Hand-over note after the visit, overhead gantry for a welding robot

The customer welds steel frames and girders up to 3 m long. An inverted six-axis arm is to hang over the work and be carried along three axes. We supply the gantry; arm and control cabinet are theirs. We expect to sell 20 a year, built to order.

- Payload: 500 kg at the arm's flange.
- Travel: at least 3.2 m along, 1.0 m across, 1.3 m vertical; flange down to 1.7 m above the floor.
- Speed: at least 400, 800 and 150 mm/s in that order.
- Repeatability 0.3 mm. Their controller can correct steady, known sag.
- Frames arrive by truck from the front and both ends. Whatever stands on the floor keeps to a strip 2.2 m deep at the back.
- Everything, moving parts included, stays within 6.7 m along, 4.1 m across and 6.3 m high. Total mass at most 6 t, for the slab.
- Arm flange: four M16 on a 200 mm square, two 12 mm dowels 200 mm apart, 100 mm central bore.
- Supply: 400 V three-phase, 7 kW for the drives. The cabinet stands at the left end. Power, signals, welding current, gas and wire must reach the arm. A 250 kg wire drum, 520 mm across, travels with it.
- People set up work beneath: nothing may drop when power fails, and the vertical axis must be lockable for service.
- Service access at height for two people with tools, to EN ISO 14122.
- Weld spatter and grinding dust, two shifts, no daily greasing.
- Build cost: below 70,000 dollars.

Our shop is an ordinary machine builder's: welding, machining, sheet work, sawing and painting, with foundries, forges, heat treaters, gear cutters, moulders and printing bureaus within reach, and the usual catalogue suppliers.

---

**Keeping the floor open**

The trucks decide the layout. A four-post portal would be the stiffest, but two posts would stand at the front. A column travelling on a floor track keeps the front open, yet puts the whole overturning moment on a short moving base, in the grinding dust. I choose two fixed columns at the back, a beam across them, and a carriage with a boom reaching forward. A vertical ram slides along the boom and carries the arm.

The price is moment. With estimated masses, at full reach: 9.81 × (993 × 0.52 + 201 × 1.86 + 356 × 2.10 + 500 × 2.115) = 26.4 kN m about the beam. The drum goes on a platform above the beam, where it adds next to nothing to this.

**A beam that must not twist**

Two size 45 profile rails lie 760 mm apart on the beam. The moment becomes 26.4 / 0.76 = 35 kN, down in front and up behind. With 23 kN of moving weight shared, drum included, the front rail carries 46 kN and the rear one is lifted with 23 kN. Plain rollers would need a second set underneath; profile rails hold both ways. A gauge of 440 mm would raise the couple to 60 kN. Each rail has four blocks. I estimate 19 kN on the worst one, still to be confirmed.

The beam has two tubes, 100 × 200 × 10, joined by cross tubes. As an open ladder its tubes have a torsion constant of only 4.2e7 mm⁴. A 5 mm top plate and a 4 mm bottom plate in each of the four bays close a cell of 820 × 163.5 mm, and the constant rises to about 2.5e8. At mid-span the twist is 26.4e6 × 4,130 / (4 × 81,000 × 2.5e8) = 1.35 mrad, or 2.8 mm at the foot. Plates of 10 mm would reduce that, but add about 240 kg and cost. As the controller corrects steady sag, I take the thin plates. With bending, columns, blocks and boom I expect 4 to 5 mm in all, to be measured on site.

The columns are welded boxes, 330 × 500 mm, deepened by a wedge in front at the foot. Each stands on a 25 mm floor plate anchored in the concrete.

The boom is two 250 × 250 × 10 tubes, one on the other. Its 500 mm face gives room for two size 35 rails 320 mm apart. Ram and payload hang 280 mm beside the rails' seats: 856 × 9.81 × 0.28 = 2.4 kN m, or about 7 kN between the rails. The ram is a 280 mm square tube, with its rails fixed to it.

**Three drives from one family**

On the long axis an ordinary ball screw fails on whirling. With 35 mm root diameter and 4 m between plain bearings it whirls near 270 rpm, which at 40 mm lead is 180 mm/s, and we need 400. That axis gets a helical rack, module 3, and a 20-tooth pinion that moves 200 mm a turn (radius 31.8 mm); the short axes get the same, to share parts.

- Along: 3.8 kN needs 121 N m, or 6.05 N m at the motor through 20:1. The 2 kW motor gives 6.4. It moves 2,300 kg with the drum, so rated thrust gives at most 1.7 m/s². Speed at 3,000 rpm is 500 mm/s.
- Across: 1.9 kN needs 60 N m, again 6.05 N m through 10:1, from the same motor. With 1,057 kg that is at most 1.8 m/s², up to 1,000 mm/s.
- Vertical: ram and payload weigh 8.4 kN; the drive is rated at 9.7 kN, or 309 N m. Through 50:1 that is 6.2 N m from a 9.5 N m, 3 kW motor, at 200 mm/s. Peak thrust of 17.5 kN loads the reducer shaft with about 18.7 kN radially and 17.5 × tan 19.5° = 6.2 kN axially, against 20 and 11 allowed. Whether both may act together is for the supplier to confirm.

A keyed size 100 reducer bears 9.2 kN radially. That serves the level axes, but the lift exceeds it at rated thrust, so it gets a size 140 with a short splined shaft. A counterbalance would relieve the lift motor, but it is another system to buy and service, and the motor manages without it.

Holding the ram takes 8.4 kN × 31.8 mm / 50 = 5.3 N m; its spring-applied brake holds 16. For service an electric bolt with a 20 mm pin enters the ram, which has a hole every 100 mm.

Every end but the top of the lift, which has a polyurethane buffer, has hydraulic absorbers of 750 J and 50 mm stroke. Across, the masses bring ½ × 1,057 × 1² = 530 J, and the rotor an estimated 120 J. Peak thrust would add 3.4 kN × 50 mm = 170 J, which is too much, so switches near the ends limit the drive to half its rated thrust, or 48 J, which makes 700 J. The sinking ram has two: weight and peak thrust over 50 mm bring about 1.3 kJ, and with the rotor's share over 1.4, against 1.5 kJ. Both margins are under a tenth and rest on estimates, so masses and rotors must be settled before release, or bigger absorbers fitted. The top buffer takes 400 J, but with no arm on the ram, peak thrust less weight brings (17.5 − 3.5) kN × 30 mm = 420 J even without the rotor's share, so a bigger one must be fitted.

**Twenty a year, straight after welding**

Twenty a year won't pay for patterns or forging dies. The structure is S235 plate, laser-cut, and sawn tube, welded. Welding pulls it out of line, so columns, beam, boom and ram are stress-relieved before machining, and the closed tubes get vents. Rail seats then lose 5.5 mm and rack seats 3.5 mm on the mill, all seats of a weldment in one clamping. On the beam only the front rail lies on a shoulder; the rear one is set parallel by gauge. Carriage plate, saddle and drive cheek start as 40 mm plate and are milled on both sides to 29. The three pinion guards are sintered PA12, since 60 mixed pieces a year don't pay for moulds. Rails, racks, pinions, reducers, motors and chains come from catalogues.

**Fourteen lines up one column**

The lines start at sockets on the left column, rise inside it, and cross in a tray to three drag chains in series. All bend at 168 mm; the 15 mm arm cables, at worst 10.5 mm further in, keep 10.5 diameters. The 18 mm welding cable, on the inside in the first chain, keeps only 8.7, which its supplier must confirm. Welding wire in the outer tier runs at 178 mm; a 1.2 mm wire sees 210,000 × 1.2 / 356 = 710 MPa and should stay elastic. Sockets of one kind have different keys, so plugs can't be swapped. Wire and welding connectors have insulating bodies, and earth wires bypass the guide blocks. One lubricator feeds all sixteen blocks and a felt pinion on each rack.

**Putting it up and getting at it**

Columns are levelled first. The beam is lifted on, held by twelve M20 at each column, then reamed and dowelled. Walkway and ladder follow, then the carriage. The boom comes with saddle, ram and two drives already fitted, and sixteen M20 hold its foot. Platform, covers and chains close the job. Each drive lifts out complete with its pinions through a window in its plate.

**Check against the brief**

- Payload 500 kg: to be tested. Lift thrust and brake suffice, as above, but the sums put the load on the flange's axis; an arm reaching sideways adds its own moment, which must be had from the buyer and worked out for blocks and boom.
- Travel: met, 3,600, 1,200 and 1,500 mm; flange down to 1,540 mm.
- Speeds: met, 500, 1,000 and 200 mm/s.
- Repeatability 0.3 mm: not shown. With 0.05 mm in the reducer and 0.2 mm of tooth play as drawn, each level axis has 0.25 mm, both together 0.35 mm; the push screws must set the mesh closer. Then it is to be tested, as is the sag correction it leans on.
- Floor strip: met, 2.02 m including the walkway's overhang.
- Space: met, 6.02 m along with the platform at its left end, 3.79 m across, 5.67 m high with the ram up.
- Mass: to be weighed; my estimate is 4.56 t. The sum of the pieces may come out 15% higher; with arm and drum the slab then bears 5.99 t, which leaves no room for a wrong guess: the pieces must be summed, and lightened if need be.
- Arm flange: met, with the pattern given.
- Supply: 400 V met. The motors' 2 + 2 + 3 = 7 kW leave out losses and peaks: at 1.8 times rated thrust and full speed all three give 10.3 kW, so the control must stagger them or the buyer allow more.
- Lines: met in layout. Drum: met, its foot stands in a ring 60 mm high, welded to the deck. A stop from 500 mm/s within 50 mm takes 2.5 m/s² on average, and friction of 0.2 alone would hold only 2.0. With its centre of mass 450 mm up, the drum needs 171 J to tip over, and at that speed it has 31 J. It puts at most 82 MPa into the platform's girders (1,226 N × 1,280 / 4 / 4,760 mm³); S235 yields at 235.
- Power failure: to be tested. One brake holds three times the load, but there is no second one, so people beneath are safe only with the bolt in. Every gate of the fence therefore stays locked until the bolt's switch reports it in, and the bolt stays in until all gates are shut; each entry costs a run to the nearest hole. Locking: met by that bolt, rated 30 kN against 8.4 kN of weight.
- Access: missed at the drives and in the ladder's width. The walkway has guard rails of 1,100 mm on both sides and at its closed end, with knee rails and toe plates, and the ladder's rungs are 280 mm apart, where 300 is the most allowed. Between its stiles, though, the ladder is 670 mm wide, where 600 is the most allowed, so it must be made 70 mm narrower before release. The walkway's girders alone would sag 28 mm under the standard's 2 kN/m², where 1/200 of the span, 23 mm, is allowed; unless the welded guard rails are shown to make up for that, they must be deeper. A low rail toward the beam would make the beam easier to reach, but would guard nobody. The full one has to clear the cross axis's chain, so it stands 178 mm behind the beam. The motors then lie over 0.8 m beyond the rail, so drives and lubricator need a railed platform for two, to the same standard, that is wheeled up in front for service and otherwise kept out of the trucks' way. Its height, reach and parking place must be worked out before release.
- Spatter, dust and greasing: covers on the beam, scrapers and the lubricator serve this; the rails of boom and ram lie bare and need covers too. Refill interval to be tested, life in two shifts to be worked out.
- Cost: not costed; every piece must be priced before release. Plate and tube, shared motors and pinions, thin bay plates and no counterbalance serve it.

One more weak spot: the guard under the long axis's pinion must stay open where the rack runs through, so the cell needs its fence. The model has neither that fence, whose gates and locks must be laid out for each site before release, nor the wheeled platform.

design.py (build123d, millimetres) builds the pieces and their assembly, and ends with product, the parts list, where each made piece names the folder of its shop programs. Its other words: bodies: what moves as one, the first standing still; joins: how the copies of a body hold; joints: a tree, each at 0 in the pose drawn; stops: copies that meet at the end of a range; loops: pins that close a linkage; couples: gears, screws, belts and cables; cables: drawn only; order: each copy with the way it comes from, and how far; show: about six seconds of the product at work; stands: false if it is held, hung or bolted down; mounted: what a wall, door or bench holds; carries: the load of its use; yearly: how many are made in a year; spec: the ratings, loads, sizes and flows of such a product; drives: what moves each axis; tools: tool points with their payload; tolerances: datums, sizes and fits that matter, by piece. Part 1 of 5:

FILE: design.py
"""Two-column welding gantry with a cantilever boom: three rack-driven slides that carry an inverted arm."""
import math
from collections import defaultdict, namedtuple

from build123d import *

X, Y, Z = Vector(1, 0, 0), Vector(0, 1, 0), Vector(0, 0, 1)
LOW = (Align.CENTER, Align.CENTER, Align.MIN)
HIGH = (Align.CENTER, Align.CENTER, Align.MAX)
BOTH = (-1, 1)


def on(origin, x=X, z=Z):
    """A place whose own x and z point the given ways."""
    return Location(Plane(origin=tuple(origin), x_dir=x, z_dir=z))


def row(count, pitch):
    return [(k - (count - 1) / 2) * pitch for k in range(count)]


def spots(place, points, z=0):
    return [place * Pos(u, v, z) for u, v in points]


def grid(us, vs):
    return [(u, v) for u in us for v in vs]


def pair(half):
    return (-half, half)


# ---------------------------------------------------------------- standard sizes
PITCH = {6: 1, 8: 1.25, 10: 1.5, 12: 1.75, 16: 2, 18: 1, 20: 2.5, 22: 1.5, 25: 1.5, 32: 1.5, 36: 1.5}  # M18, and M22 and up, are fine
CLEAR = {6: 6.6, 8: 9, 10: 11, 12: 13.5, 20: 22}
COUNTERBORE, SUNK = {8: 15, 10: 18, 12: 20}, {8: 9, 10: 11, 12: 13}  # diameter, depth
CAP_HEAD = {6: (10, 5), 8: (13, 6), 10: (16, 8), 12: (18, 10), 20: (30, 17)}  # ISO 4762: head, key
BUTTON_HEAD = {6: (10.5, 3.3, 4), 12: (21, 6.6, 8)}  # ISO 7380: head, height, key
HEX_HEAD = {20: (30, 12.5)}  # ISO 4017: across flats, height
NUT = {6: (10, 5.2), 8: (13, 4), 10: (16, 8.4), 20: (30, 18)}  # ISO 4032; M8 is the thin ISO 4035
LOCK_NUT = {8: (13, 6.8, 12, 9.2), 10: (16, 8.4, 15, 11.4)}  # ISO 7040: across flats, height of the thread, collar, height
WASHER = {10: (10.5, 20, 2), 12: (13, 24, 2.5), 20: (21, 37, 3)}  # ISO 7089: bore, outside, thickness
PANEL_NUT, PANEL_PLAY = {18: (24, 4), 25: (30, 4), 32: (36, 5)}, 0.3  # the lock nuts of switches and sockets: across flats, height
DOWEL, RACK_PIN = (16, 50, 1.6), (10, 40, 1)  # ISO 2338: diameter, length, chamfer
EYE_BOLT = (20, 30, 40, 14, 72, 40, 71)  # DIN 580 M20: thread, its length, collar, its height, ring outside and inside, height
FACE_STOCK, SLIDE_STOCK = 4, 5.5  # milled off a bolted face after welding, and off both faces of a slide's plate: more than weldment or rolled plate strays
EDGE_BREAK = 0.5  # ground onto the cut edges that hands and cables meet, before painting
# Small plates are tumbled instead. The mouths of holes and the ends of sawn bars are deburred by hand, and drawn square
FACED_PLATE = 30 - FACE_STOCK
SLIDE_PLATE = 40 - 2 * SLIDE_STOCK
# Columns, beam, boom and ram are stress-relieved after welding. All seats of each are then milled in one clamping, from one zero.
RAIL_SHOULDER, RACK_SHOULDER = 5.5, 3.5  # the depth of that cut, which takes out the weldment's bow and leaves a shoulder for rail or rack
SEAT_T = 20 - RAIL_SHOULDER  # rail and rack seats are drilled after welding; the drill's dimples in the wall beneath are left off

Guide = namedtuple("Guide", "width high waist pitch screw head sink total gap flange_w body_w flange_t length steel holes thread")
GUIDE_35 = Guide(34, 29, 25, 80, 8, 14, 12, 48, 7.5, 100, 68, 18, 112.4, 80, (62, 82), 10)  # profile rail 35, flanged block
GUIDE_45 = Guide(45, 38, 33, 105, 12, 20, 17, 60, 9.5, 120, 86, 22, 139.4, 97, (80, 100), 12)  # profile rail 45, flanged block

# ---------------------------------------------------------------- columns
COLUMN_X = 2280
COLUMN_W, COLUMN_FRONT, COLUMN_REAR = 330, -130, 370
FLANGE_T, WEB_T, WEB_OUT = 12, 10, 145  # plate thicknesses
FLOOR_W, FLOOR_L, FLOOR_T = 570, 1100, 25
BASE_W, BASE_L, BASE_T, BASE_Y, BASE_CORNER = 460, 930, 25, -25, 20
ANCHORS = grid(pair(198), (-330, -95, 140, 375))
FLOOR_ANCHORS, ANCHOR_HEAD = grid(pair(130), (-370, -25, 320)), 45  # countersunk M20 into the concrete, under the base plate
LEVELLERS = grid(pair(115), (-450, 408))
LIFTING_HOLES = grid(pair(190), (-450,))
HEAD_W, HEAD_FRONT, HEAD_REAR = 430, -400, 500
HEAD_BOLTS = grid(pair(183), (20, 160)) + grid((-180, -60, 60, 180), (-355, 440))
HEAD_DOWELS = [(0, -355), (0, 440)]
CABLE_SLOT = (180, 70)  # through diaphragms, head plate and pad
RIB_Z, RIB_T = (1015, 1930), 15
DIAPHRAGM_Z = (*RIB_Z, 2420)
WEDGE_W, WEDGE_DEEP, WEDGE_H = 300, 230, 1280
GUSSET_X, SIDE_GUSSET_Y = 135, (-85, 260)
FRONT_GUSSET = (180, 190, 610, 25)  # depth at the head, straight part, height, depth at the toe
REAR_GUSSET = (120, 200, 610, 20)
SIDE_GUSSET = (60, 150, 380, 15)
HATCH_Z, HATCH, HATCH_PLATE = 560, (800, 90), (150, 860, 5)  # in the rear flange
SOCKET_Z, SOCKET_PITCH, STOP_BUTTON_Z, MAIN_EARTH_Z, PANEL_EARTH_Z = 235, 46, 925, 90, 185

# ---------------------------------------------------------------- beam
BEAM_L, BEAM_W, BEAM_Z = 5120, 920, 2900
BEAM_TUBE = (100, 200, 10, 15)  # width, height, wall, corner radius
CROSS_X = (-2115, -1250, 0, 1250, 2115)
END_CROSS_X = 2465
CROSS_WALL = 8  # the cross tubes between the bays are the box's diaphragms
BAY_TOP_T, BAY_BOTTOM_T = 5, 4  # two plates in each bay close the beam into a box from column to column
BAY_TOP_IN, BAY_BOTTOM_IN = 12, 20  # they are let in that far, so that the tubes stand out round each bay
BAY_CORNER = 15  # their cut corners clear the cross tubes' welds, and vent and drain the bay
CHAIN_PAD, TAP_ROOM = (30, 180, BAY_TOP_IN), 12  # under the tray, for the X chain's fixed end; the holes beneath its threads
END_T, END_H, NOTCH_W, NOTCH_Z, BUNG_T = 15, 370, 340, 195, 15
END_SCREW_Z = (45, 165)
TUBE_VENT, BUNG_VENT = 10, 16  # the closed tubes of beam and boom breathe by these in the stress-relief furnace
COVER_T, COVER_H, COVER_TOP, COVER_R, COVER_SCREW_COUNT = 2, 175, 100, 3, 7
FRONT_SEAT_W, REAR_SEAT_W, X_SEAT_T = 140, 110, 30 - RAIL_SHOULDER
X_RAIL_Y, X_RAIL_L = 380, 5040
X_SEAT_L, X_RACK_SEAT_L = X_RAIL_L / 3, 2000  # lengths that are butt-welded into one seat before it is milled
X_RACK_L, X_RACK_Y, X_RACK_SEAT_T = 4000, -290, 40 - RACK_SHOULDER
TRAY_W, TRAY_H, TRAY_T, TRAY_R, TRAY_ENDS = 260, 50, 3, 3, (-2165, 2535)
TRAY_HOLES, CABLE_CLAMP = grid(pair(22), pair(105)), (24, 230, 50)
X_STOP_Y, STOP_PAD, X_FLAG_Y, X_SWITCH_END, BEAM_EARTH_Y = 270, (70, 90, 25), 180, 2430, 230

# ---------------------------------------------------------------- walkway and ladder
WALK_Y, WALK_Z, POST_PITCH, POST_COUNT = (665, 1365), 2700, 570, 9  # the inner guard rail clears the Y chain's loop
FRAME_TUBE, POST_TUBE = (50, 80, 3, 5), (50, 50, 3, 5)
STILE_TUBE, RUNG_TUBE = (40, 40, 3, 5), (30, 30, 2, 4)
POST_H, DECK_T, CAP_T = 1053, 3, 3  # the handrails' tops lie 1100 above the deck (EN ISO 14122-3)
DECK_LAP, DECK_PLAY, TOE_H, KNEE_Z = 20, 2, 100, 3320
ARM_TUBE, ARM_END = (100, 150, 5, 8), 1445
LUG, LUG_OUT, LUG_BOLTS, ARM_LUG_T, FRAME_LUG_T = (84, 90), 15, grid(pair(22), (27,)), 15, 10
LUG_SLOT, TIE_SLOT, POST_FOOT_HOLE = (22, 15), 25, 14  # wide enough for the tolerances of the weldments that they join
BRACKET_PLATE, BRACKET_Z = (200, 580, 15), 2420
BRACKET_BOLTS = grid(pair(78), (-260, -90, 80, 250))
BRACE_TIP, BRACE_ANGLE, BRACE_DEEP, BRACE_W, BRACE_T = 1250, 22, 70, 80, 8  # three plates, as the saw mitres 60 degrees at most
LADDER_X, LADDER_H, LADDER_FOOT, LADDER_ANCHOR = 2470, 3910, (130, 66, 6), 46  # the rungs' fronts stand 155 off the bracket (EN ISO 14122-4)
RUNG_Z = [245 + 280 * k for k in range(10)]  # at most 300 apart; the top one is level with the landing
HOOP_Z = [2090 + 360 * k for k in range(5)]
HOOP_BAR, HOOP_LEG, STRAP_ANGLES = (5, 40), 350, (-55, 0, 55)
TIE, TIE_BOLT_X, SLEEVE = (345, 60, 6), 2180, (16, 2.5)
STEP_GAP, SIDE_BAR_L = 60, 165  # from the landing to the top rung; bars close the gaps between stiles and last posts
GATE_RAIL_Z, GATE_LOW, GATE_GAP, GATE_OPEN = (3170, 3530, 3890), 3145, 30, 90  # top rail at least 1100 above the deck, gaps under 500 (EN ISO 14122-3); open, it clears the nut in the handrail
GATE_STOP, GATE_STOP_Z = (40, 100, 10), 3680
HINGE, HINGE_Z, HINGE_LEAF, HINGE_LEAVES, HINGE_KNUCKLE, HINGE_PIN = (22, 120), (3200, 3720), 5, (33, 65), 25, 12  # barrel and length; fixed and moving leaf

# ---------------------------------------------------------------- carriage, boom and platform
CARRIAGE_X, CARRIAGE_L, CARRIAGE_W = -60, 1350, 900
X_BLOCK_X, CARRIAGE_WINDOW = [u - 185 for u in row(4, 190)], (260, 400)  # three pairs of blocks stand beside the boom's foot
BOOM_X, BOOM_Z, BOOM_TIP, BOOM_ROOT = -280, 3535, -2335, 320
BOOM_TUBE, BOOM_END_T = (250, 250, 10, 12), 10
BOOM_VENT_Y = 170  # on the saddle's side, between the gussets
FOOT_X, FOOT_W, RISER_W = (-640, -50), 620, 30
FOOT_BOLTS = grid((-600, -480), row(5, 110)) + grid((-100,), row(6, 88))
FOOT_DOWELS = grid((-540,), pair(165))
BOOM_GUSSET_Y, BOOM_GUSSET_T = 290, 15
WIDE_GUSSET = (205, 240, 495, 90)  # width at the foot, straight part, height, width at the top
NARROW_GUSSET = (95, 60, 400, 15)  # on the saddle's side
WIDE_GUSSET_EYE = (120, 215, 65)
Y_RAIL_Z, Y_RAIL_L, Y_RAIL_Y, SEAT_W = 160, 1780, -1370, 50
Y_RACK_L, Y_RACK_Y, RACK_SEAT = 1500, -1065, (-5, -30)  # a rack seat's sides, from the pitch line
END_BAR, END_BAR_Z = (25, 450, 50), 3515
PLATFORM_L, PLATFORM_W, PLATFORM_Z, PLATFORM_LIP, PLATFORM_R = 2040, 830, 3930, 40, 3
PLATFORM_TUBE, PLATFORM_POST = (40, 40, 3, 5), (640, 320)
PLATFORM_RAIL_Z, PLATFORM_CROSS_PITCH = 3382, 425
PLATFORM_GUSSET, PLATFORM_GUSSET_T = (130, 50, 345, 15), 6
POST_FOOT, POST_FOOT_BOLT = (56, 110, 8), 37
DRUM_RING = (530, 5, 60)  # bore, thickness, height: flat bar, rolled and butt-welded, round the foot of the wire drum
WIRE_COUPLING = (495, -120)  # over the assist feeder, for the conduit from the wire drum
ASSIST, ASSIST_NECK, ASSIST_NOZZLE, ASSIST_BOLTS, ASSIST_PLUG = (100, 100, 160), (36, 8), (24, 25), grid(pair(38), pair(38)), 80  # hangs under the deck

# ---------------------------------------------------------------- saddle and ram
RAM_Y, RAM_Z, RAM_H = -2035, 2240, 2560
RAM_TUBE, RAM_PLATE, RAM_CAP_T = (280, 280, 10, 12), 340, 15
FOOT_BORE, ARM_BOLTS, ARM_DOWELS = 100, grid(pair(100), pair(100)), grid(pair(100), (0,))  # the arm's face
Z_RAIL_Y, Z_RAIL_L, Z_RAIL_Z, Z_SEAT_L = 92, 2200, 3530, 2410
Z_RACK_L, Z_RACK_Z, Z_RACK_X = 1750, 3615, 52
RACK_GUARD, RACK_GUARD_Z, RACK_GUARD_GAP = (8, 45, 1750), 2700, 2
SPINE, SPINE_FACE, SPINE_Z = (130, 1770, 8), -2004, 3885  # stands on edge on the ram's far side, and carries the Z chain and the arm's cables
CLEAT_Z, OUTLET_PLATE, OUTLET_Y, OUTLET_Z, OUTLET_PITCH = 3050, (130, 222, 6), -1934, 2480, 54
TOP_STOP_W, TOP_STOP_SHELF, TOP_STOP_BACK, TOP_STOP_BOLTS = 80, (110, 20), (95, 12), grid(pair(25), (28, 73))  # lengths and thicknesses
TOP_STOP_COPE = 20  # half round, in the rib over the buffer's thread: room for drill, tap and the stud's tip
SADDLE_Y, SADDLE_Z = (-2225, -1475), (3315, 3850)
Y_BLOCK_Y, Z_BLOCK_Z, KEY_HOLE_D = (-2055, -1720), (3480, 3800), 20
CHEEK_L, CHEEK_Z, CHEEK_BOLTS, CHEEK_DOWELS = 465, (3485, 3850), row(6, 65), pair(130)
CHEEK_CLAMPS, CHEEK_CLAMP_D = [(-145, 75), (-145, 435), (80, 435)], 14  # by these holes it is screwed down for milling
Y_STOP_Z, Z_STOP_X, Z_STRIKER_Z, Z_FLAG_X = 3585, 170, 3520, 232
Y_SWITCH_Y, Y_SWITCH_Z = -1620, (3760, 3640)  # each Y switch has a track of its own
Z_SWITCH_Z = (3520, 3560, 3600)  # the outer ones ask for creep speed; the middle one cuts the drive just past either end
Z_END_LEAD = 10  # from the middle switch's axis to the flag's edge at either end of the range; the switch trips before the edge is under its axis
LOCK_X, LOCK_Z, LOCK_HOLES = 100, 3810, row(15, 100)  # the bolt that holds the ram while its drive is off
OIL_HOLE = (-1520, 3800, 30)
PUMP_X, PUMP_Y, PUMP_SHELF, PUMP_SHELF_Z = -350, -1720, (300, 55, 260), 3795

# ---------------------------------------------------------------- drives
X_RANGE, Y_RANGE, Z_RANGE = (-1750, 1850), (-80, 1120), (-700, 800)  # X, Y and the sinking ram have room to run on by their shock absorbers' stroke
X_DRIVE_X, Y_DRIVE, Z_DRIVE_Z = 400, (-1560, 3455), 3680
MODULE, TEETH, TOOTH_PITCH, RACK, BACKLASH = 3, 20, 10, 29, 0.2  # helical rack 29 x 29, 200 mm a turn
RACK_HOLE_PITCH, RACK_HOLE_Y, RACK_SINK, RACK_BACK = 125, -16, 9, MODULE - RACK
PINION_R = TEETH * TOOTH_PITCH / (2 * math.pi)
HELIX = math.acos(MODULE * math.pi / TOOTH_PITCH)
PRESSURE = math.atan(math.tan(math.radians(20)) / math.cos(HELIX))
PINION_HUB, SHAFT_D, SHAFT_END = 50, 32, 4
SPLINE = (18, 35.2, 39.6)  # DIN 5480 W 40 x 2 x 18: teeth, root, tip; straight flanks
KEY, KEY_DEEP, KEY_Z = (50, 10, 8), (5, 3.3), 32  # DIN 6885 A 10 x 8 x 50
WASHER_D, WASHER_T, WASHER_BOSS = 44, 5, (31.5, 3)  # hardened, and 8 thick under the screw, which is tightened to 80 N m
SHAFT_SCREW_L, SHAFT_THREAD = 30, (12, 28)  # DIN 332 centre thread of the reducers' shafts
Reducer = namedtuple("Reducer", "spigot neck flange flange_t pcd screw screw_l body length journal carrier pinion_l")
REDUCER_100 = Reducer(90, 30, 105, 12, 120, 8, 30, 100, 140, 45, 80, 60)  # planetary reducer size 100, keyed shaft
REDUCER_140 = Reducer(130, 47, 142, 15, 165, 10, 40, 136, 175, 60, 112, 40)  # size 140; its short splined shaft keeps the teeth near the bearing
Mount = namedtuple("Mount", "plate plate_x play bolts bolt_l window window_x guard guard_bolt")  # the whole drive lifts out through the window
MOUNT_100 = Mount((180, 190, 15), 30, 0, grid(pair(45), pair(77)), 30, (166, 112, 48), 35, (166, 96), 92)
MOUNT_140 = Mount((184, 230, 20), 17, 0.2, grid(row(3, 55), pair(95)), 40, (186, 148, 65), 24, (190, 148), 104)
REDUCERS = {"X": REDUCER_100, "Y": REDUCER_100, "Z": REDUCER_140}
MOUNTS = {"X": MOUNT_100, "Y": MOUNT_100, "Z": MOUNT_140}
MESH_PLAY, WINDOW_Y, GUARD_WALL, GUARD_LUG = 3, 5, 3, (15, 5)
LIMITER, LIMITER_FLANGE = (8, 6.3), (11, 1)  # steel sleeves take the screws' force through the guard's lugs: outside, bore; diameter, thickness
GUARD_Z, PAN_Z, GUARD_GAP = -5, -18, 4  # lower edges of guard and pan; the gap to the rack
SERVO, SERVO_FLANGE_T, SERVO_SPIGOT, SERVO_PCD, SERVO_SHAFT = 130, 14, 110, 145, (22, 50)  # 130 servo flange
SERVO_BOLTS = grid(pair(SERVO_PCD / 8 ** 0.5), pair(SERVO_PCD / 8 ** 0.5))
STATOR_D, ROTOR_D, ENCODER, PLUG_OUT = 112, 70, (100, 35), 120
SMALL_SERVO, LIFT_SERVO = (210, 110, 40), (255, 145, 50)  # lengths of case, stack and brake: 2 kW, and 3 kW
PUSH_BLOCK, PUSH_GAP, PUSH_BOLT = (60, 20, 20), 8, 20
FELT_OFFSET, FELT_AXLE_D, NIPPLE_L = 80, 12, 12
STOP, STOP_BOLTS, BUFFER_Z, BUFFER = (70, 80, 55), grid(pair(20), pair(25)), 30, (50, 70, 20)
ABSORBER_BLOCK, ABSORBER_IN, LOCK_RING = (60, 70, 50), 55, (44, 7)  # the absorber is screwed that far into its block
ABSORBER, ABSORBER_NOSE, ABSORBER_ROD, ABSORBER_BUTTON = (36, 110), (30, 20), (10, 50), (25, 15)  # diameters and lengths; the rod's is the stroke
TWIN_BLOCK, TWIN_X, TWIN_PITCH = (95, 110, 110), 205, 54  # under the ram's cap: its two absorbers land on the cheek's upper edge
BUFFER_LAG = 40  # the top stop's buffer meets the saddle once the absorbers have gone that far
LOCK_PIN, LOCK_STROKE, LOCK_GAP, LOCK_SPIGOT = 20, 20, 5, 40
LOCK_FLANGE, LOCK_BOLTS, LOCK_CASE, LOCK_PLUGS, LOCK_PLUG_OUT = (70, 100, 15), grid(pair(23), pair(38)), (56, 56, 120), (42, 64), 60
STRIKER, STRIKER_BOLTS = (60, 70, 50), grid((0,), pair(20))
# While a switch is over a flag, its axis may only creep toward that end; a flag is longer than the way that the axis needs to brake.
BEAM_FLAG, BOOM_FLAG, RAM_FLAG, FLAG_PAST = (280, 20, 55), (280, 20, 35), (95, 20, 35), 60
SWITCH_L, SWITCH_GAP = 70, 3  # short enough to come out between saddle and lift drive
BOX, BOX_BOLT, PORTS, MASTER_PORT, PORT_H = (244, 46, 28), 113, [u - 15 for u in row(8, 22)], 88, 60
CARRIAGE_BOX, SADDLE_BOX = (315, 200), (-1670, 3820)
OIL_BAR, OIL_BOLTS, OIL_OUTLETS, OIL_INLETS, OIL_PORT = (20, 80, 20), grid((0,), pair(32)), row(4, 14), pair(14), (9, 24)
X_OIL_X, X_OIL_HOLE, SHELF_OIL = 495, (100, 36), ((-160, -1800), (-260, -1700))
TERMINAL_FOOT, TERMINAL, TERMINAL_BOLTS, TERMINAL_PORT, TERMINAL_SIDE = (60, 16, 5), (30, 16, 22), grid(pair(22), (0,)), 7, 15
CARRIAGE_EARTH, CHEEK_EARTH, RAM_EARTH = (330, 75), (325, 3570), (303, 3650)

# ---------------------------------------------------------------- drag chains
Chain = namedtuple("Chain", "pitch high wide bend first second")  # bend: hinges in the loop; first, second: links in each run
X_CHAIN = Chain(90, 50, 180, 6, 10, 13)
Y_CHAIN = Chain(90, 50, 135, 6, 1, 9)  # bends at R 168, like the other two: its cables keep ten diameters, and the welding wire stays elastic
Z_CHAIN = Chain(90, 50, 80, 6, 5, 6)
CAMBER = (173, 183)
CHEEK_T, PIN_D, LINK_PLAY, END_L, END_FLOOR, END_BOLT = 4, 12, 0.2, 70, 5, 48
DIVIDER_T, TIER = 2, 10.5  # each link has a shelf; the cables lie that far above and below its middle
X_CHAIN_X, Y_CHAIN_AT, Z_CHAIN_AT = 870, (45, -220, 3340), (360, 4060)
STAND_T, STAND_R, STAND_LEG, STAND_BOLT = 6, 8, 76, 50
SHELF, SHELF_Y, SHELF_STAND_Y = (180, 750, 6), 75, (-130, 230)
CHAIN_ARM_T, CHAIN_ARM_Z, CHAIN_ARM_BOLT_Y = 10, 3590, (-1570, -1505)

# ---------------------------------------------------------------- cables and hoses
# Each line has a lane across the X and Y chains, and a tier: 1 is the upper one in the Y chain's lower run. They leave the column's sockets in this order, from the lowest up.
# No plug fits another line's socket: sockets of one kind have a second key, at an angle of their own, and each cable has its key at both ends.
Run = namedtuple("Run", "d lane tier socket key", defaults=[None, None])
LINES = {"X encoder": Run(7, 73, 1, "encoder", 80), "X power": Run(13, 60, 1, "servo", 80), "feeder": Run(11, 43, 1, "feeder", 280),
         "arm power 1": Run(15, 28.5, 1, "arm power", 80), "welding": Run(18, 25, -1, "welding"), "arm power 2": Run(15, 11.5, 1, "arm power", 120),
         "gas": Run(8, 9, -1, "gas"), "arm encoder": Run(11, -4, -1, "encoder", 200), "Z power": Run(13, -18, -1, "servo", 160), "Y power": Run(13, -19, 1, "servo", 120),
         "Z encoder": Run(7, -31, -1, "encoder", 160), "Y encoder": Run(7, -32, 1, "encoder", 120), "saddle trunk": Run(9, -42, -1, "trunk", 240),
         "carriage trunk": Run(9, -68, 1, "trunk", 200)}
LEAD_D, CABLE_R, CONDUIT_R, CROSSING_X, U_TURN_Y = 5, 100, 175, 244, -295
WIRE_CONDUIT = Run(12, 44, -1, "wire")  # a low-friction liner; it lies outside in both loops
EARTH, RAM_EARTH_WIRE, FELT_OIL, BLOCK_OIL = Run(8, -54, -1), Run(8, -4, 1), Run(4, 55.5, 1), Run(4, 51, 1)
COLUMN_LINES = {**LINES, "stop": Run(LEAD_D, 0, 0, "stop", 180)}  # the top socket is the stop button's
ARM_LINES = {"wire": WIRE_CONDUIT, **{name: LINES[name] for name in ("welding", "arm power 1", "feeder", "gas", "arm encoder", "arm power 2")}}  # in the order of their outlets
Z_LANE = 20  # the lane that comes to the middle of the Z chain
Socket = namedtuple("Socket", "thread barrel mouth")
SOCKET_KINDS = {"servo": Socket(25, 23, 18), "arm power": Socket(32, 30, 26), "encoder": Socket(25, 17, 13), "trunk": Socket(25, 23, 20), "feeder": Socket(25, 21, 15),
                "stop": Socket(25, 12, 8), "welding": Socket(25, 28, 13), "gas": Socket(25, 20, 8), "wire": Socket(25, 22, 12)}
GLANDS = {12: (25, 30, 24), 17: (32, 36, 29), 21: (32, 41, 36)}  # an outlet, by its thickest cable: thread, and body and gland (M20, M25, M32) across flats

# ---------------------------------------------------------------- sizes that follow
COLUMN_Z = FLOOR_T + BASE_T
HEAD_Z = BEAM_Z - 2 * FACED_PLATE
COLUMN_H = HEAD_Z - COLUMN_Z
COLUMN_Y = (COLUMN_FRONT + COLUMN_REAR) / 2
WEB_W = COLUMN_REAR - COLUMN_FRONT - 2 * FLANGE_T
BEAM_TOP = BEAM_Z + BEAM_TUBE[1]
TUBE_L, TUBE_Y, CROSS_L = BEAM_L - 2 * END_T, (BEAM_W - BEAM_TUBE[0]) / 2, BEAM_W - 2 * BEAM_TUBE[0]
CROSS_TUBE = (*BEAM_TUBE[:2], CROSS_WALL, BEAM_TUBE[3])
BAY_X = [(left + right) / 2 for left, right in zip(CROSS_X, CROSS_X[1:])]
OUTER_BAY_L, INNER_BAY_L = (CROSS_X[k + 1] - CROSS_X[k] - CROSS_TUBE[0] for k in range(2))
COVER_L, COVER_PITCH = TUBE_L / 2 - 1, X_SEAT_L - TUBE_L / 4  # with this pitch a rail's two end seats are alike
X_RAIL_Z = BEAM_TOP + X_SEAT_T
CARRIAGE_Z = X_RAIL_Z + GUIDE_45.total
CARRIAGE_TOP = CARRIAGE_Z + SLIDE_PLATE
FOOT_TOP = CARRIAGE_TOP + FACED_PLATE
BOOM_BOTTOM, BOOM_FACE, BOOM_L = BOOM_Z - BOOM_TUBE[1], BOOM_X + BOOM_TUBE[0] / 2, BOOM_ROOT - BOOM_TIP
SLIDE_GAP = SEAT_T + GUIDE_35.total
SADDLE_IN = BOOM_FACE + SLIDE_GAP
SADDLE_OUT = SADDLE_IN + SLIDE_PLATE
RAM_FACE = SADDLE_OUT + SLIDE_GAP
RAM_X, RAM_REAR = RAM_FACE + RAM_TUBE[0] / 2, RAM_Y + RAM_TUBE[1] / 2
RAM_SIDE = RAM_FACE + RAM_TUBE[0]
RAM_TUBE_L = RAM_H - FACED_PLATE - RAM_CAP_T
CHEEK_OUT = RAM_REAR + SLIDE_GAP + SLIDE_PLATE
DRIVE_SEAT = GUIDE_35.total + SLIDE_PLATE  # from a rack's underside to the face that carries the motor plate
REDUCER_Z = {axis: DRIVE_SEAT + mount.plate[2] for axis, mount in MOUNTS.items()}
PUSH_Y = {axis: mount.plate[1] / 2 + PUSH_GAP + PUSH_BLOCK[1] / 2 for axis, mount in MOUNTS.items()}
FELT_AXLE_TOP = REDUCER_Z["X"] + NIPPLE_L
WALK_L, WALK_GAP = (POST_COUNT - 1) * POST_PITCH + POST_TUBE[0], WALK_Y[1] - WALK_Y[0] - POST_TUBE[0]
WALK_MID, DECK_Z, POST_X = sum(WALK_Y) / 2, WALK_Z + FRAME_TUBE[1], row(POST_COUNT, POST_PITCH)
ARM_ROOT, ARM_TOP = COLUMN_REAR + BRACKET_PLATE[2], WALK_Z - FRAME_LUG_T - ARM_LUG_T
BRACE_RUN = BRACE_TIP - ARM_ROOT
BRACE_DROP = BRACE_RUN * math.tan(math.radians(BRACE_ANGLE)) + BRACE_T
HOOP_R = WALK_GAP / 2 + POST_TUBE[0] + HOOP_BAR[0] / 2
RUNG_L = WALK_GAP + 2 * (POST_TUBE[0] - STILE_TUBE[0])
STILE_Y = [WALK_MID + side * (RUNG_L + STILE_TUBE[0]) / 2 for side in BOTH]
GATE_Y = [WALK_MID + side * ((RUNG_L - STILE_TUBE[0]) / 2 - GATE_GAP) for side in BOTH]
GATE_RAIL_L = GATE_Y[1] - GATE_Y[0] - STILE_TUBE[0]
PLATFORM_FRAME_Z = PLATFORM_Z - DECK_T - PLATFORM_TUBE[1]
PLATFORM_POST_Z = CARRIAGE_TOP + POST_FOOT[2]
PLATFORM_FRAME_L = PLATFORM_L - 30


def chain_line(chain):
    """The headings of a chain's links, and its pins as (along, across)."""
    turn = 180 / chain.bend
    headings = [0] * chain.first + [turn * k for k in range(1, chain.bend)] + [180] * (chain.second - 2) + list(CAMBER)
    pins = [(0, 0)]
    for heading in map(math.radians, headings):
        pins.append((pins[-1][0] + chain.pitch * math.cos(heading), pins[-1][1] + chain.pitch * math.sin(heading)))
    return headings, pins


def chain_places(chain, start):
    """The places of a chain's links, then that of its far end piece."""
    headings, pins = chain_line(chain)
    return [start * Pos(u, 0, v) * Rot(0, -heading, 0) for (u, v), heading in zip(pins, [*headings, 180])]


def end_holes(chain, u):
    return grid((u,), pair(chain.wide / 2 - 18))


def rail_holes(guide, length):
    return grid(row(int((length - 30) // guide.pitch) + 1, guide.pitch), (0,))


def block_holes(guide):
    return grid(pair(guide.holes[0] / 2), pair(guide.holes[1] / 2))


def rack_holes(length):
    return grid(row(length // RACK_HOLE_PITCH, RACK_HOLE_PITCH), (RACK_HOLE_Y,))


def rack_pins(length):
    """Two pins in each length of rack."""
    count = math.ceil(length / X_RACK_SEAT_L)
    return [(middle + u, RACK_HOLE_Y) for middle in row(count, X_RACK_SEAT_L) for u in pair(length / count / 2 - RACK_HOLE_PITCH)]


def reducer_bolts(reducer):
    return grid(pair(reducer.pcd / 8 ** 0.5), pair(reducer.pcd / 8 ** 0.5))


# ---------------------------------------------------------------- places that several pieces share
# A screw's place is the middle of its bearing face, with z toward its head; the pieces take their holes from it.
FLIP, ABOUT = Rot(180, 0, 0), Rot(0, 0, 180)
COLUMNS = [Pos(side * COLUMN_X, 0, 0) for side in BOTH]
REAR_FLANGE_AT = on((0, COLUMN_REAR - FLANGE_T, COLUMN_Z), -X, Y)
HATCH_AT = on((0, COLUMN_REAR, HATCH_Z), -X, Y)
HATCH_BOLTS = grid(pair(62), row(4, 270))
BRACKET_AT = on((0, COLUMN_REAR, BRACKET_Z), -X, Y)
SOCKET_THREADS = [SOCKET_KINDS[line.socket].thread for line in COLUMN_LINES.values()]
SOCKETS = [(0, SOCKET_Z - HATCH_Z + k * SOCKET_PITCH) for k in range(len(COLUMN_LINES))]

BEAM_TUBES = [turn * on((-TUBE_L / 2, -TUBE_Y, BEAM_Z + BEAM_TUBE[1] / 2), Y, X) for turn in (Location(), ABOUT)]  # vents inward
BAY_TOPS, BAY_BOTTOMS = ([Pos(x, 0, z) for x in BAY_X] for z in (BEAM_TOP - BAY_TOP_IN - BAY_TOP_T, BEAM_Z + BAY_BOTTOM_IN))
FRONT_SEATS, REAR_SEATS = ([turn * Pos(x, -X_RAIL_Y, BEAM_TOP) for x in row(3, X_SEAT_L)] for turn in (Location(), ABOUT))
X_RAILS = [Pos(0, side * X_RAIL_Y, X_RAIL_Z) for side in BOTH]
X_BLOCKS = [rail * Pos(x, 0, 0) for rail in X_RAILS for x in X_BLOCK_X]
X_OIL_HOLES = [block * Pos(X_OIL_HOLE[0], 0, GUIDE_45.total + SLIDE_PLATE / 2) for block in X_BLOCKS]
COVERS = [Rot(0, 0, turn) * Pos(side * TUBE_L / 4, -BEAM_W / 2 - COVER_T, BEAM_Z + END_H - COVER_H) for turn in (0, 180) for side in BOTH]
COVER_HOLES = [on((u, 0, BEAM_TOP + X_SEAT_T / 2 - BEAM_Z - END_H + COVER_H), X, -Y) for u in row(COVER_SCREW_COUNT, COVER_PITCH)]
COVER_SCREWS = [cover * hole for cover in COVERS for hole in COVER_HOLES]
END_BOLTS = grid(pair(TUBE_Y), END_SCREW_Z)
TRAY_AT = Pos(0, 0, BEAM_TOP)
TRAY_SCREWS = [place for x in CROSS_X for place in spots(TRAY_AT * Pos(x, 0, 0), TRAY_HOLES, TRAY_T)]
CABLE_CLAMP_AT = Pos(TRAY_SCREWS[2].position.X, 0, BEAM_TOP + TRAY_T)
STOP_REACH = STOP[0] / 2 + BUFFER[1]  # from a stop's middle to its buffer's face
ABSORBER_AT = on((ABSORBER_BLOCK[0] / 2 - ABSORBER_IN, 0, ABSORBER_BLOCK[2] / 2), Y, X)  # its rear end, in its block
ABSORBER_REACH = ABSORBER_AT.position.X + sum(size[1] for size in (ABSORBER, ABSORBER_NOSE, ABSORBER_ROD, ABSORBER_BUTTON))
X_STOPS = [on((side * END_CROSS_X, X_STOP_Y, BEAM_TOP + STOP_PAD[2]), -side * X) for side in BOTH]
X_STRIKERS = [on((side * (END_CROSS_X - ABSORBER_REACH - STRIKER[0] / 2) - end, X_STOP_Y, CARRIAGE_Z), X, -Z) for side, end in zip(BOTH, X_RANGE)]
X_SWITCHES = [Pos(side * X_SWITCH_END - end, X_FLAG_Y, BEAM_TOP + BEAM_FLAG[2] + SWITCH_GAP) for side, end in zip(BOTH, X_RANGE)]

CARRIAGE_AT, FOOT_AT = Pos(CARRIAGE_X, 0, CARRIAGE_Z), Pos(sum(FOOT_X) / 2, 0, CARRIAGE_TOP)
FOOT_SCREWS, FOOT_PINS = spots(Pos(0, 0, FOOT_TOP), FOOT_BOLTS), spots(Pos(0, 0, CARRIAGE_TOP), FOOT_DOWELS)
POST_FEET = spots(Pos(CARRIAGE_X, 0, CARRIAGE_TOP), grid(*map(pair, PLATFORM_POST)))
POST_FOOT_BOLTS = grid((0,), pair(POST_FOOT_BOLT))
CARRIAGE_BOX_AT = Pos(*CARRIAGE_BOX, CARRIAGE_TOP)
BOX_BOLTS = grid(pair(BOX_BOLT), (0,))
X_OIL_BARS = [Pos(X_OIL_X, side * X_RAIL_Y, CARRIAGE_TOP) for side in BOTH]
ASSIST_AT = Pos(*WIRE_COUPLING, PLATFORM_Z - DECK_T)
WIRE_COUPLING_AT = ASSIST_AT * Pos(0, 0, ASSIST_NECK[1])
HANDRAIL_Z, TIE_Z = DECK_Z + POST_H + POST_TUBE[0] / 2, DECK_Z - TIE[1] / 2
HINGES = [Pos(LADDER_X - (STILE_TUBE[0] + HINGE[0]) / 2, WALK_Y[1] + (HINGE[0] - POST_TUBE[0]) / 2, z) for z in HINGE_Z]  # the open gate lies flat on the handrail

BOOM_TUBES = [on((BOOM_X, BOOM_TIP, BOOM_Z + side * BOOM_TUBE[1] / 2), X, Y) for side in BOTH]
Y_RAILS = [on((BOOM_FACE + SEAT_T, Y_RAIL_Y, BOOM_Z + side * Y_RAIL_Z), Y, X) for side in BOTH]
Y_BLOCKS = [rail * Pos(y - Y_RAIL_Y, 0, 0) * turn for rail in Y_RAILS for y, turn in zip(Y_BLOCK_Y, (Location(), ABOUT))]  # nipples inward
END_BAR_AT = on((BOOM_FACE, BOOM_TIP + END_BAR[0] / 2, END_BAR_Z), Y, X)
Y_FRONT_STOP = BOOM_TIP + END_BAR[0] + ABSORBER_BLOCK[0] / 2  # its block butts on the end bar
Y_STRIKER_Y = Y_FRONT_STOP + ABSORBER_REACH + STRIKER[0] / 2 - Y_RANGE[0]
Y_STOPS = [on((BOOM_FACE, Y_STRIKER_Y + end + side * (STRIKER[0] / 2 + ABSORBER_REACH), Y_STOP_Z), -side * Y, X) for side, end in zip(BOTH, Y_RANGE)]

SADDLE_AT = on((SADDLE_IN, sum(SADDLE_Y) / 2, sum(SADDLE_Z) / 2), Y, X)
Y_STRIKER_AT = on((SADDLE_IN, Y_STRIKER_Y, Y_STOP_Z), Y, -X)
Y_SWITCHES = [on((BOOM_FACE + BOOM_FLAG[2] + SWITCH_GAP, Y_SWITCH_Y, z), Y, X) for z in Y_SWITCH_Z]
CHEEK_AT = on((SADDLE_OUT, RAM_REAR + SLIDE_GAP, sum(CHEEK_Z) / 2), Z, Y)
CHEEK_EDGE_AT = on((SADDLE_OUT, CHEEK_OUT - SLIDE_PLATE / 2, sum(CHEEK_Z) / 2), Z, -X)
CHEEK_SCREWS, CHEEK_PINS = spots(CHEEK_EDGE_AT, grid(CHEEK_BOLTS, (0,)), SLIDE_PLATE - SUNK[12]), spots(CHEEK_EDGE_AT, grid(CHEEK_DOWELS, (0,)))
LOCK_AT = on((LOCK_X, CHEEK_OUT, LOCK_Z), Z, Y)
Z_STRIKER_AT = on((Z_STOP_X, RAM_REAR + SLIDE_GAP, Z_STRIKER_Z), Z, -Y)
Z_SWITCHES = [on((Z_FLAG_X, RAM_REAR + RAM_FLAG[2] + SWITCH_GAP, z), Z, Y) for z in Z_SWITCH_Z]
SADDLE_BOX_AT = on((SADDLE_OUT, *SADDLE_BOX), Y, X)
PUMP_SHELF_AT = on((SADDLE_IN, PUMP_Y, PUMP_SHELF_Z), -X)
PUMP_SHELF_SCREWS = [PUMP_SHELF_AT * on((STAND_T, v, 40), Y, X) for v in pair(45)]
PUMP_AT = Pos(PUMP_X, PUMP_Y, PUMP_SHELF_Z + STAND_T)
PUMP_BOLTS = grid((0,), (-45, 42))
SHELF_OIL_BARS = [on((*point, PUMP_SHELF_Z + STAND_T), Y) for point in SHELF_OIL]  # for the Y and the Z blocks

RAM_AT = Pos(RAM_X, RAM_Y, RAM_Z + FACED_PLATE)
Z_RAILS = [on((RAM_FACE - SEAT_T, RAM_Y + side * Z_RAIL_Y, Z_RAIL_Z), Z, -X) for side in BOTH]
Z_BLOCKS = [rail * Pos(z - Z_RAIL_Z, 0, 0) for rail in Z_RAILS for z in Z_BLOCK_Z]
# The saddle hangs by two dowels on the ground sides of the upper Y blocks, and two more set the rear Z blocks square to these.
DATUM_OFF = (GUIDE_35.flange_w + DOWEL[0]) / 2
DATUM_PINS = ([on((SADDLE_OUT - DOWEL[1] / 2, y, BOOM_Z + Y_RAIL_Z + DATUM_OFF), Y, X) for y in Y_BLOCK_Y]
              + [on((SADDLE_IN + DOWEL[1] / 2, RAM_Y + Z_RAIL_Y + DATUM_OFF, z), Y, -X) for z in Z_BLOCK_Z])
Z_STOP_AT = on((Z_STOP_X, RAM_REAR, Z_STRIKER_Z - STRIKER[0] / 2 - Z_RANGE[1] - STOP_REACH), Z, Y)
TOP_STOP_Z = SADDLE_Z[1] - Z_RANGE[0] + BUFFER_LAG + BUFFER[1]
TOP_SHELF_AT, TOP_BACK_AT = on((RAM_FACE, RAM_Y, TOP_STOP_Z), -X), on((RAM_FACE, RAM_Y, TOP_STOP_Z + TOP_STOP_SHELF[1]), -Y, -X)
TOP_BUFFER_AT = Pos(SADDLE_IN + SLIDE_PLATE / 2, RAM_Y, TOP_STOP_Z) * FLIP
TOP_STOP_SCREWS = spots(TOP_BACK_AT, TOP_STOP_BOLTS, TOP_STOP_BACK[1])

ABSORBER_L = ABSORBER_REACH - ABSORBER_AT.position.X
Z_ABSORBERS = [on((TWIN_X + x, CHEEK_OUT - SLIDE_PLATE / 2, CHEEK_Z[1] - Z_RANGE[0] + ABSORBER_L), X, -Z) for x in row(2, TWIN_PITCH)]
TWIN_BLOCK_AT = on((TWIN_X, RAM_REAR, Z_ABSORBERS[0].position.Z - ABSORBER_IN + TWIN_BLOCK[0] / 2), -Z, Y)
SPINE_AT = on((RAM_SIDE + SPINE[0] / 2, SPINE_FACE - SPINE[2], SPINE_Z), -X, Y)
CLEAT_AT = on((Z_CHAIN_AT[0], SPINE_FACE, CLEAT_Z), -X, Y)
CLEAT, CLEAT_BOLTS, CLEAT_SEAT = (100, 30, 48), grid(pair(39), (0,)), 33
OUTLET_PLATE_AT = Pos(RAM_SIDE + OUTLET_PLATE[0] / 2, OUTLET_Y, OUTLET_Z)
OUTLETS = dict(zip(ARM_LINES, spots(OUTLET_PLATE_AT, grid(row(2, OUTLET_PITCH), row(4, OUTLET_PITCH)), OUTLET_PLATE[2])))
OUTLET_SIZES = {name: next(sizes for most, sizes in GLANDS.items() if line.d <= most) for name, line in ARM_LINES.items()}

# A drive's origin lies on the pinion's axis, level with the rack's underside: x along the rack, y away from it, z toward the motor.
X_DRIVE_AT = Pos(X_DRIVE_X, X_RACK_Y + PINION_R, BEAM_TOP + X_RACK_SEAT_T)
Y_DRIVE_AT = on((BOOM_FACE + SEAT_T, *Y_DRIVE), -Y, X)
Z_DRIVE_AT = on((Z_RACK_X + PINION_R, RAM_REAR + SEAT_T, Z_DRIVE_Z), Z, Y)
RACK_SHIFT = {"X": 0, "Y": Y_DRIVE[0] - Y_RACK_Y, "Z": Z_RACK_Z - Z_DRIVE_Z}
FELT_SIDE = {"X": -1, "Y": 1, "Z": -1}
DRIVE_AT = {"X": X_DRIVE_AT, "Y": Y_DRIVE_AT, "Z": Z_DRIVE_AT}
RACK_AT = {axis: DRIVE_AT[axis] * Pos(RACK_SHIFT[axis], -PINION_R, 0) for axis in "XYZ"}
GUARD_AT = {axis: DRIVE_AT[axis] * Pos(FELT_SIDE[axis] * MOUNTS[axis].window_x, 0, 0) for axis in "XYZ"}
GUARD_SCREWS = {axis: [Pos(u, 0, GUIDE_35.total - GUARD_LUG[1]) * FLIP for u in pair(MOUNTS[axis].guard_bolt)] for axis in "XYZ"}

MAIN_EARTH_AT = on((0, COLUMN_REAR, MAIN_EARTH_Z), -X, Y)
PANEL_EARTH_AT = on((0, COLUMN_REAR + HATCH_PLATE[2], PANEL_EARTH_Z), -X, Y)  # like all terminals, on a spot that is kept free of paint
BEAM_PAD_AT, BEAM_EARTH_AT = Pos(0, 0, BEAM_Z - FACED_PLATE), Pos(0, BEAM_EARTH_Y, BEAM_Z)
CARRIAGE_EARTH_AT = Pos(*CARRIAGE_EARTH, CARRIAGE_TOP)
CHEEK_EARTH_AT = on((CHEEK_EARTH[0], CHEEK_OUT, CHEEK_EARTH[1]), Z, Y)
RAM_EARTH_AT = on((RAM_EARTH[0], SPINE_FACE, RAM_EARTH[1]), Z, Y)

# A chain's origin is its first pin: x along the first run, z toward the second.
X_CHAIN_START = Pos(X_CHAIN_X, 0, BEAM_TOP + TRAY_T + X_CHAIN.high / 2)
CHAIN_PAD_AT = Pos(X_CHAIN_X - END_BOLT, 0, BEAM_TOP - CHAIN_PAD[2])
Y_CHAIN_START = on(Y_CHAIN_AT, Y)
Z_CHAIN_START = on((Z_CHAIN_AT[0], SPINE_FACE + Z_CHAIN.high / 2, Z_CHAIN_AT[1]), Z, Y)
CHAINS = {"X": (X_CHAIN, X_CHAIN_START), "Y": (Y_CHAIN, Y_CHAIN_START), "Z": (Z_CHAIN, Z_CHAIN_START)}
LINKS = {axis: chain_places(*CHAINS[axis]) for axis in "XYZ"}
NEAR_END_SCREWS = {axis: spots(start, end_holes(chain, -END_BOLT), END_FLOOR - chain.high / 2) for axis, (chain, start) in CHAINS.items()}
FAR_END_SCREWS = {axis: spots(LINKS[axis][-1] * FLIP, end_holes(chain, END_BOLT), END_FLOOR - chain.high / 2) for axis, (chain, _) in CHAINS.items()}
X_FAR, Y_FAR, Z_FAR = (LINKS[axis][-1].position for axis in "XYZ")
X_STAND_H = X_FAR.Z - X_CHAIN.high / 2 - CARRIAGE_TOP
X_STAND_AT = Pos(X_FAR.X - END_BOLT - STAND_BOLT, 0, CARRIAGE_TOP)
SHELF_AT = Pos(Y_CHAIN_AT[0], SHELF_Y, Y_CHAIN_AT[2] - Y_CHAIN.high / 2 - SHELF[2])
Y_STAND_H = SHELF_AT.position.Z - CARRIAGE_TOP
Y_STANDS = [on((Y_CHAIN_AT[0], y, CARRIAGE_TOP), Y) for y in SHELF_STAND_Y]
Z_STAND_H = Z_FAR.Y - Z_CHAIN.high / 2 - CHEEK_OUT
Z_STAND_AT = on((Z_CHAIN_AT[0], CHEEK_OUT, Z_FAR.Z - END_BOLT - STAND_BOLT), Z, Y)
STAND_BOLTS = grid((-STAND_BOLT,), pair(24))
SHELF_SCREWS = [place for stand in Y_STANDS for place in spots(stand, grid((STAND_BOLT,), pair(78)), Y_STAND_H + SHELF[2])]
CHAIN_ARM_AT = on((SADDLE_OUT, CHAIN_ARM_BOLT_Y[0], CHAIN_ARM_Z), Y, X)
CHAIN_ARM_SCREWS = [on((SADDLE_OUT + CHAIN_ARM_T, y, CHAIN_ARM_Z), Y, X) for y in CHAIN_ARM_BOLT_Y]
CHAIN_LEDGE_AT = Pos(SADDLE_OUT + CHAIN_ARM_T, Y_FAR.Y - END_BOLT, Y_FAR.Z - Y_CHAIN.high / 2 - CHAIN_ARM_T)
HERE = Location()


def screws_of(places, points, z):
    return [screw for place in places for screw in spots(place, points, z)]


X_BLOCK_SCREWS = screws_of(X_BLOCKS, block_holes(GUIDE_45), GUIDE_45.total + SLIDE_PLATE)
Y_BLOCK_SCREWS, Z_BLOCK_SCREWS = (screws_of(blocks, block_holes(GUIDE_35), DRIVE_SEAT - SUNK[10]) for blocks in (Y_BLOCKS, Z_BLOCKS))  # sunk in the saddle


# ---------------------------------------------------------------- features
def holes(piece_at, places, d, reach=None):
    """Holes on the axes of those places, in the piece that stands at piece_at; right through, or reach each way."""
    with Locations(*(piece_at.inverse() * place for place in places)):
        Hole(d / 2, reach)


def holes_at(points, d):
    holes(HERE, spots(HERE, points), d)


def sunk_holes(piece_at, places, size):
    holes(piece_at, places, CLEAR[size])
    with Locations(*(piece_at.inverse() * place for place in places)):
        Cylinder(COUNTERBORE[size] / 2, 2 * size, align=LOW, mode=Mode.SUBTRACT)


def blind_threads(piece_at, places, size, screw_length):
    holes(piece_at, places, size, screw_length + 2 * PITCH[size])
    holes(piece_at, places, round(size - PITCH[size] - 0.01, 1), screw_length + 5 * PITCH[size])


def slot(centre, length, width, angle=0):
    with BuildSketch() as sketch:
        with Locations(centre):
            SlotOverall(length, width, rotation=angle)
    extrude(sketch.sketch, amount=200, both=True, mode=Mode.SUBTRACT)


def break_rim(part, *ups):
    """Breaks the outline of a plate, on its faces that look those ways."""
    chamfer([edge for up in ups for edge in part.faces().sort_by(Axis((0, 0, 0), up))[-1].outer_wire().edges()], EDGE_BREAK)


def drive_seat(piece_at, axis):
    """The window for pinion and felt pinion, and the threads for motor plate, guard and push block."""
    drive, mount = DRIVE_AT[axis], MOUNTS[axis]
    with BuildSketch(Plane(piece_at.inverse() * GUARD_AT[axis])) as window:
        with Locations((0, WINDOW_Y)):
            RectangleRounded(*mount.window)
    extrude(window.sketch, amount=REDUCER_Z[axis], mode=Mode.SUBTRACT)
    holes(piece_at, spots(drive, mount.bolts), 10)
    holes(piece_at, [GUARD_AT[axis] * screw for screw in GUARD_SCREWS[axis]], 6)
    holes(piece_at, spots(drive, grid(pair(PUSH_BOLT), (PUSH_Y[axis],))), 8)


def plate(width, length, thickness, corner=0, centre=(0, 0)):
    with BuildPart() as part:
        with BuildSketch() as sketch:
            with Locations(centre):
                Rectangle(width, length)
            if corner:
                chamfer(sketch.vertices(), corner)
        extrude(amount=thickness)
    return part.part


def long_plate(width, length, thickness):
    """Runs along y from the origin. Its ends are welded, and its four long edges broken."""
    with BuildPart() as part:
        add(plate(width, length, thickness, centre=(0, length / 2)))
        chamfer(part.edges().filter_by(Axis.Y), EDGE_BREAK)
    return part.part


def shaped_plate(corners, thickness):
    with BuildPart() as part:
        with BuildSketch():
            Polygon(*corners, align=None)
        extrude(amount=thickness, dir=Z)
    return part.part


def gusset(depth, straight, height, toe, thickness, eye=None):
    """The square corner lies at the origin; the plate reaches out along x and tapers along y. The edges that aren't welded are broken."""
    with BuildPart() as part:
        add(shaped_plate([(0, 0), (depth, 0), (depth, straight), (toe, height), (0, height)], thickness))
        chamfer([edge for edge in part.faces().filter_by(Plane.XY).edges() if edge.center().X > toe and edge.center().Y > 1], EDGE_BREAK)
        if eye:
            holes_at([eye[:2]], eye[2])
    return part.part


def tube(section, length):
    width, height, wall, radius = section
    with BuildPart() as part:
        with BuildSketch():
            RectangleRounded(width, height, radius)
            RectangleRounded(width - 2 * wall, height - 2 * wall, radius - wall, mode=Mode.SUBTRACT)
        extrude(amount=length)
    return part.part


def tube_cap(section):
    with BuildPart() as part:
        with BuildSketch():
            RectangleRounded(section[0], section[1], section[3])
        extrude(amount=CAP_T)
    return part.part


Fold = namedtuple("Fold", "plane line thickness radius width")


def bent(plane, line, thickness, radius, width):
    """Sheet of one thickness whose middle follows the line, rounded at its bends, width along the plane's normal."""
    with BuildPart() as part:
        with BuildSketch(plane):
            with BuildLine():
                FilletPolyline(*line, radius=radius + thickness / 2)
            trace(line_width=thickness)
        extrude(amount=width / 2, both=True)
    return part.part


def broken_strip(fold):
    """A folded strip with its cut edges broken: those of its two ends, and those along its first and last flange."""
    with BuildPart() as part:
        add(bent(*fold))
        tips = [fold.plane.from_local_coords(point) for point in (fold.line[0], fold.line[-1])]
        sides = [edge for tip in tips for edge in part.edges().filter_by(Axis(tip, fold.plane.z_dir)).sort_by_distance(tip)[:2]]
        chamfer([*sides, *part.faces().filter_by(fold.plane).edges()], EDGE_BREAK)
    return part.part


def seat(length, sides, edge, thickness, shoulder):
    """A bar that is milled down to its thickness from its first side to the edge; beyond the edge the shoulder stands."""
    (near, far), top = sides, thickness + shoulder
    with BuildPart() as part:
        with BuildSketch(Plane.YZ):
            Polygon((near, 0), (far, 0), (far, top), (edge, top), (edge, thickness), (near, thickness), align=None)
        extrude(amount=length / 2, both=True)
    return part.part


def rail_seat(length, rail_length):
    with BuildPart() as part:
        add(seat(length, pair(SEAT_W / 2), GUIDE_35.width / 2, SEAT_T, RAIL_SHOULDER))
        holes_at(rail_holes(GUIDE_35, rail_length), GUIDE_35.screw)
    return part.part


def rack_seat(length, thickness):
    with BuildPart() as part:
        add(seat(length, RACK_SEAT, RACK_BACK, thickness, RACK_SHOULDER))
        holes_at(rack_holes(length), 8)
        holes_at(rack_pins(length), RACK_PIN[0])
    return part.part


# ---------------------------------------------------------------- columns
def make_floor_plate():
    with BuildPart() as part:
        add(plate(FLOOR_W, FLOOR_L, FLOOR_T, centre=(0, BASE_Y)))
        break_rim(part, Z)
        holes_at(ANCHORS, 20)
        with Locations(*spots(HERE, FLOOR_ANCHORS, FLOOR_T)):
            CounterSinkHole(CLEAR[20] / 2, ANCHOR_HEAD / 2, counter_sink_angle=90)
    return part.part


def make_base_plate():
    with BuildPart() as part:
        add(plate(BASE_W, BASE_L, BASE_T, BASE_CORNER, (0, BASE_Y)))
        break_rim(part, Z)
        holes_at(ANCHORS + LIFTING_HOLES, 24)
        holes_at(LEVELLERS, 20)
        holes_at([(0, COLUMN_Y), (0, COLUMN_FRONT - WEDGE_DEEP / 2)], 40)  # drain and vent
    return part.part


def make_front_flange():
    return long_plate(COLUMN_W, COLUMN_H, FLANGE_T)


def make_rear_flange():
    with BuildPart() as part:
        add(make_front_flange())
        slot((0, HATCH_Z - COLUMN_Z), *HATCH, 90)
        holes(REAR_FLANGE_AT, spots(HATCH_AT, HATCH_BOLTS) + spots(MAIN_EARTH_AT, TERMINAL_BOLTS), 6)
        holes(REAR_FLANGE_AT, spots(BRACKET_AT, BRACKET_BOLTS), 12)
    return part.part


def make_column_web():
    return plate(WEB_W, COLUMN_H, WEB_T, centre=(0, COLUMN_H / 2))


def make_diaphragm():
    with BuildPart() as part:
        add(plate(2 * (WEB_OUT - WEB_T), WEB_W, WEB_T, 20, (0, COLUMN_Y)))
        slot((0, 0), *CABLE_SLOT, 90)
    return part.part


def make_column_rib():
    return plate(COLUMN_W / 2 - WEB_OUT, RIB_T, WEB_W)


def make_wedge_side():
    tip = 8
    return shaped_plate([(0, 0), (WEDGE_DEEP, 0), (tip, WEDGE_H * (1 - tip / WEDGE_DEEP)), (0, WEDGE_H * (1 - tip / WEDGE_DEEP))], WEB_T)


def make_wedge_face():
    return long_plate(WEDGE_W, math.hypot(WEDGE_DEEP, WEDGE_H), FLANGE_T)


def head_outline():
    with BuildPart() as part:
        add(plate(HEAD_W, HEAD_REAR - HEAD_FRONT, FACED_PLATE, 15, (0, (HEAD_FRONT + HEAD_REAR) / 2)))
        break_rim(part, Z, -Z)
        slot((0, 0), *CABLE_SLOT, 90)
        holes_at(HEAD_DOWELS, DOWEL[0])
    return part.part


def make_head_plate():
    with BuildPart() as part:
        add(head_outline())
        holes_at(HEAD_BOLTS, CLEAR[20])
    return part.part


def make_front_gusset():
    return gusset(*FRONT_GUSSET, FLANGE_T, eye=(105, 105, 50))


def make_rear_gusset():
    return gusset(*REAR_GUSSET, FLANGE_T, eye=(62, 100, 45))


def make_side_gusset():
    return gusset(*SIDE_GUSSET, FLANGE_T)


def make_blank_plate():
    with BuildPart() as part:
        add(plate(*HATCH_PLATE, 5))
        break_rim(part, Z)
        holes_at(HATCH_BOLTS, CLEAR[6])
    return part.part


def make_socket_plate():
    with BuildPart() as part:
        add(make_blank_plate())
        for point, size in zip(SOCKETS, SOCKET_THREADS):
            holes_at([point], size + PANEL_PLAY)
        holes(HATCH_AT, spots(PANEL_EARTH_AT, TERMINAL_BOLTS), CLEAR[6])
        holes_at([(0, STOP_BUTTON_Z - HATCH_Z)], 22 + PANEL_PLAY)
    return part.part


# ---------------------------------------------------------------- beam
def make_beam_tube():
    vents = [on((x, -CROSS_L / 2, BEAM_Z + BEAM_TUBE[1] / 2), X, Y) for x in (*CROSS_X, *pair(END_CROSS_X))]  # one into each cross tube
    with BuildPart() as part:
        add(tube(BEAM_TUBE, TUBE_L))
        holes(BEAM_TUBES[0], vents, TUBE_VENT, 2 * BEAM_TUBE[2])
    return part.part


def cross_tube_at(x):
    return on((x, CROSS_L / 2, BEAM_Z + BEAM_TUBE[1] / 2), X, -Y)


def make_cross_tube():
    with BuildPart() as part:
        add(tube(CROSS_TUBE, CROSS_L))
        holes(cross_tube_at(0), spots(TRAY_AT, TRAY_HOLES), 6, 2 * BEAM_TUBE[2])
    return part.part


def make_end_cross_tube():
    return tube(BEAM_TUBE, CROSS_L)


def bay_plate(length, thickness):  # dressed to its bay as it is fitted; the weld gap is left off
    return plate(length, CROSS_L, thickness, BAY_CORNER)


def make_outer_top_plate():
    return bay_plate(OUTER_BAY_L, BAY_TOP_T)


def make_inner_top_plate():
    with BuildPart() as part:
        add(bay_plate(INNER_BAY_L, BAY_TOP_T))
        holes(BAY_TOPS[2], NEAR_END_SCREWS["X"], TAP_ROOM)
    return part.part
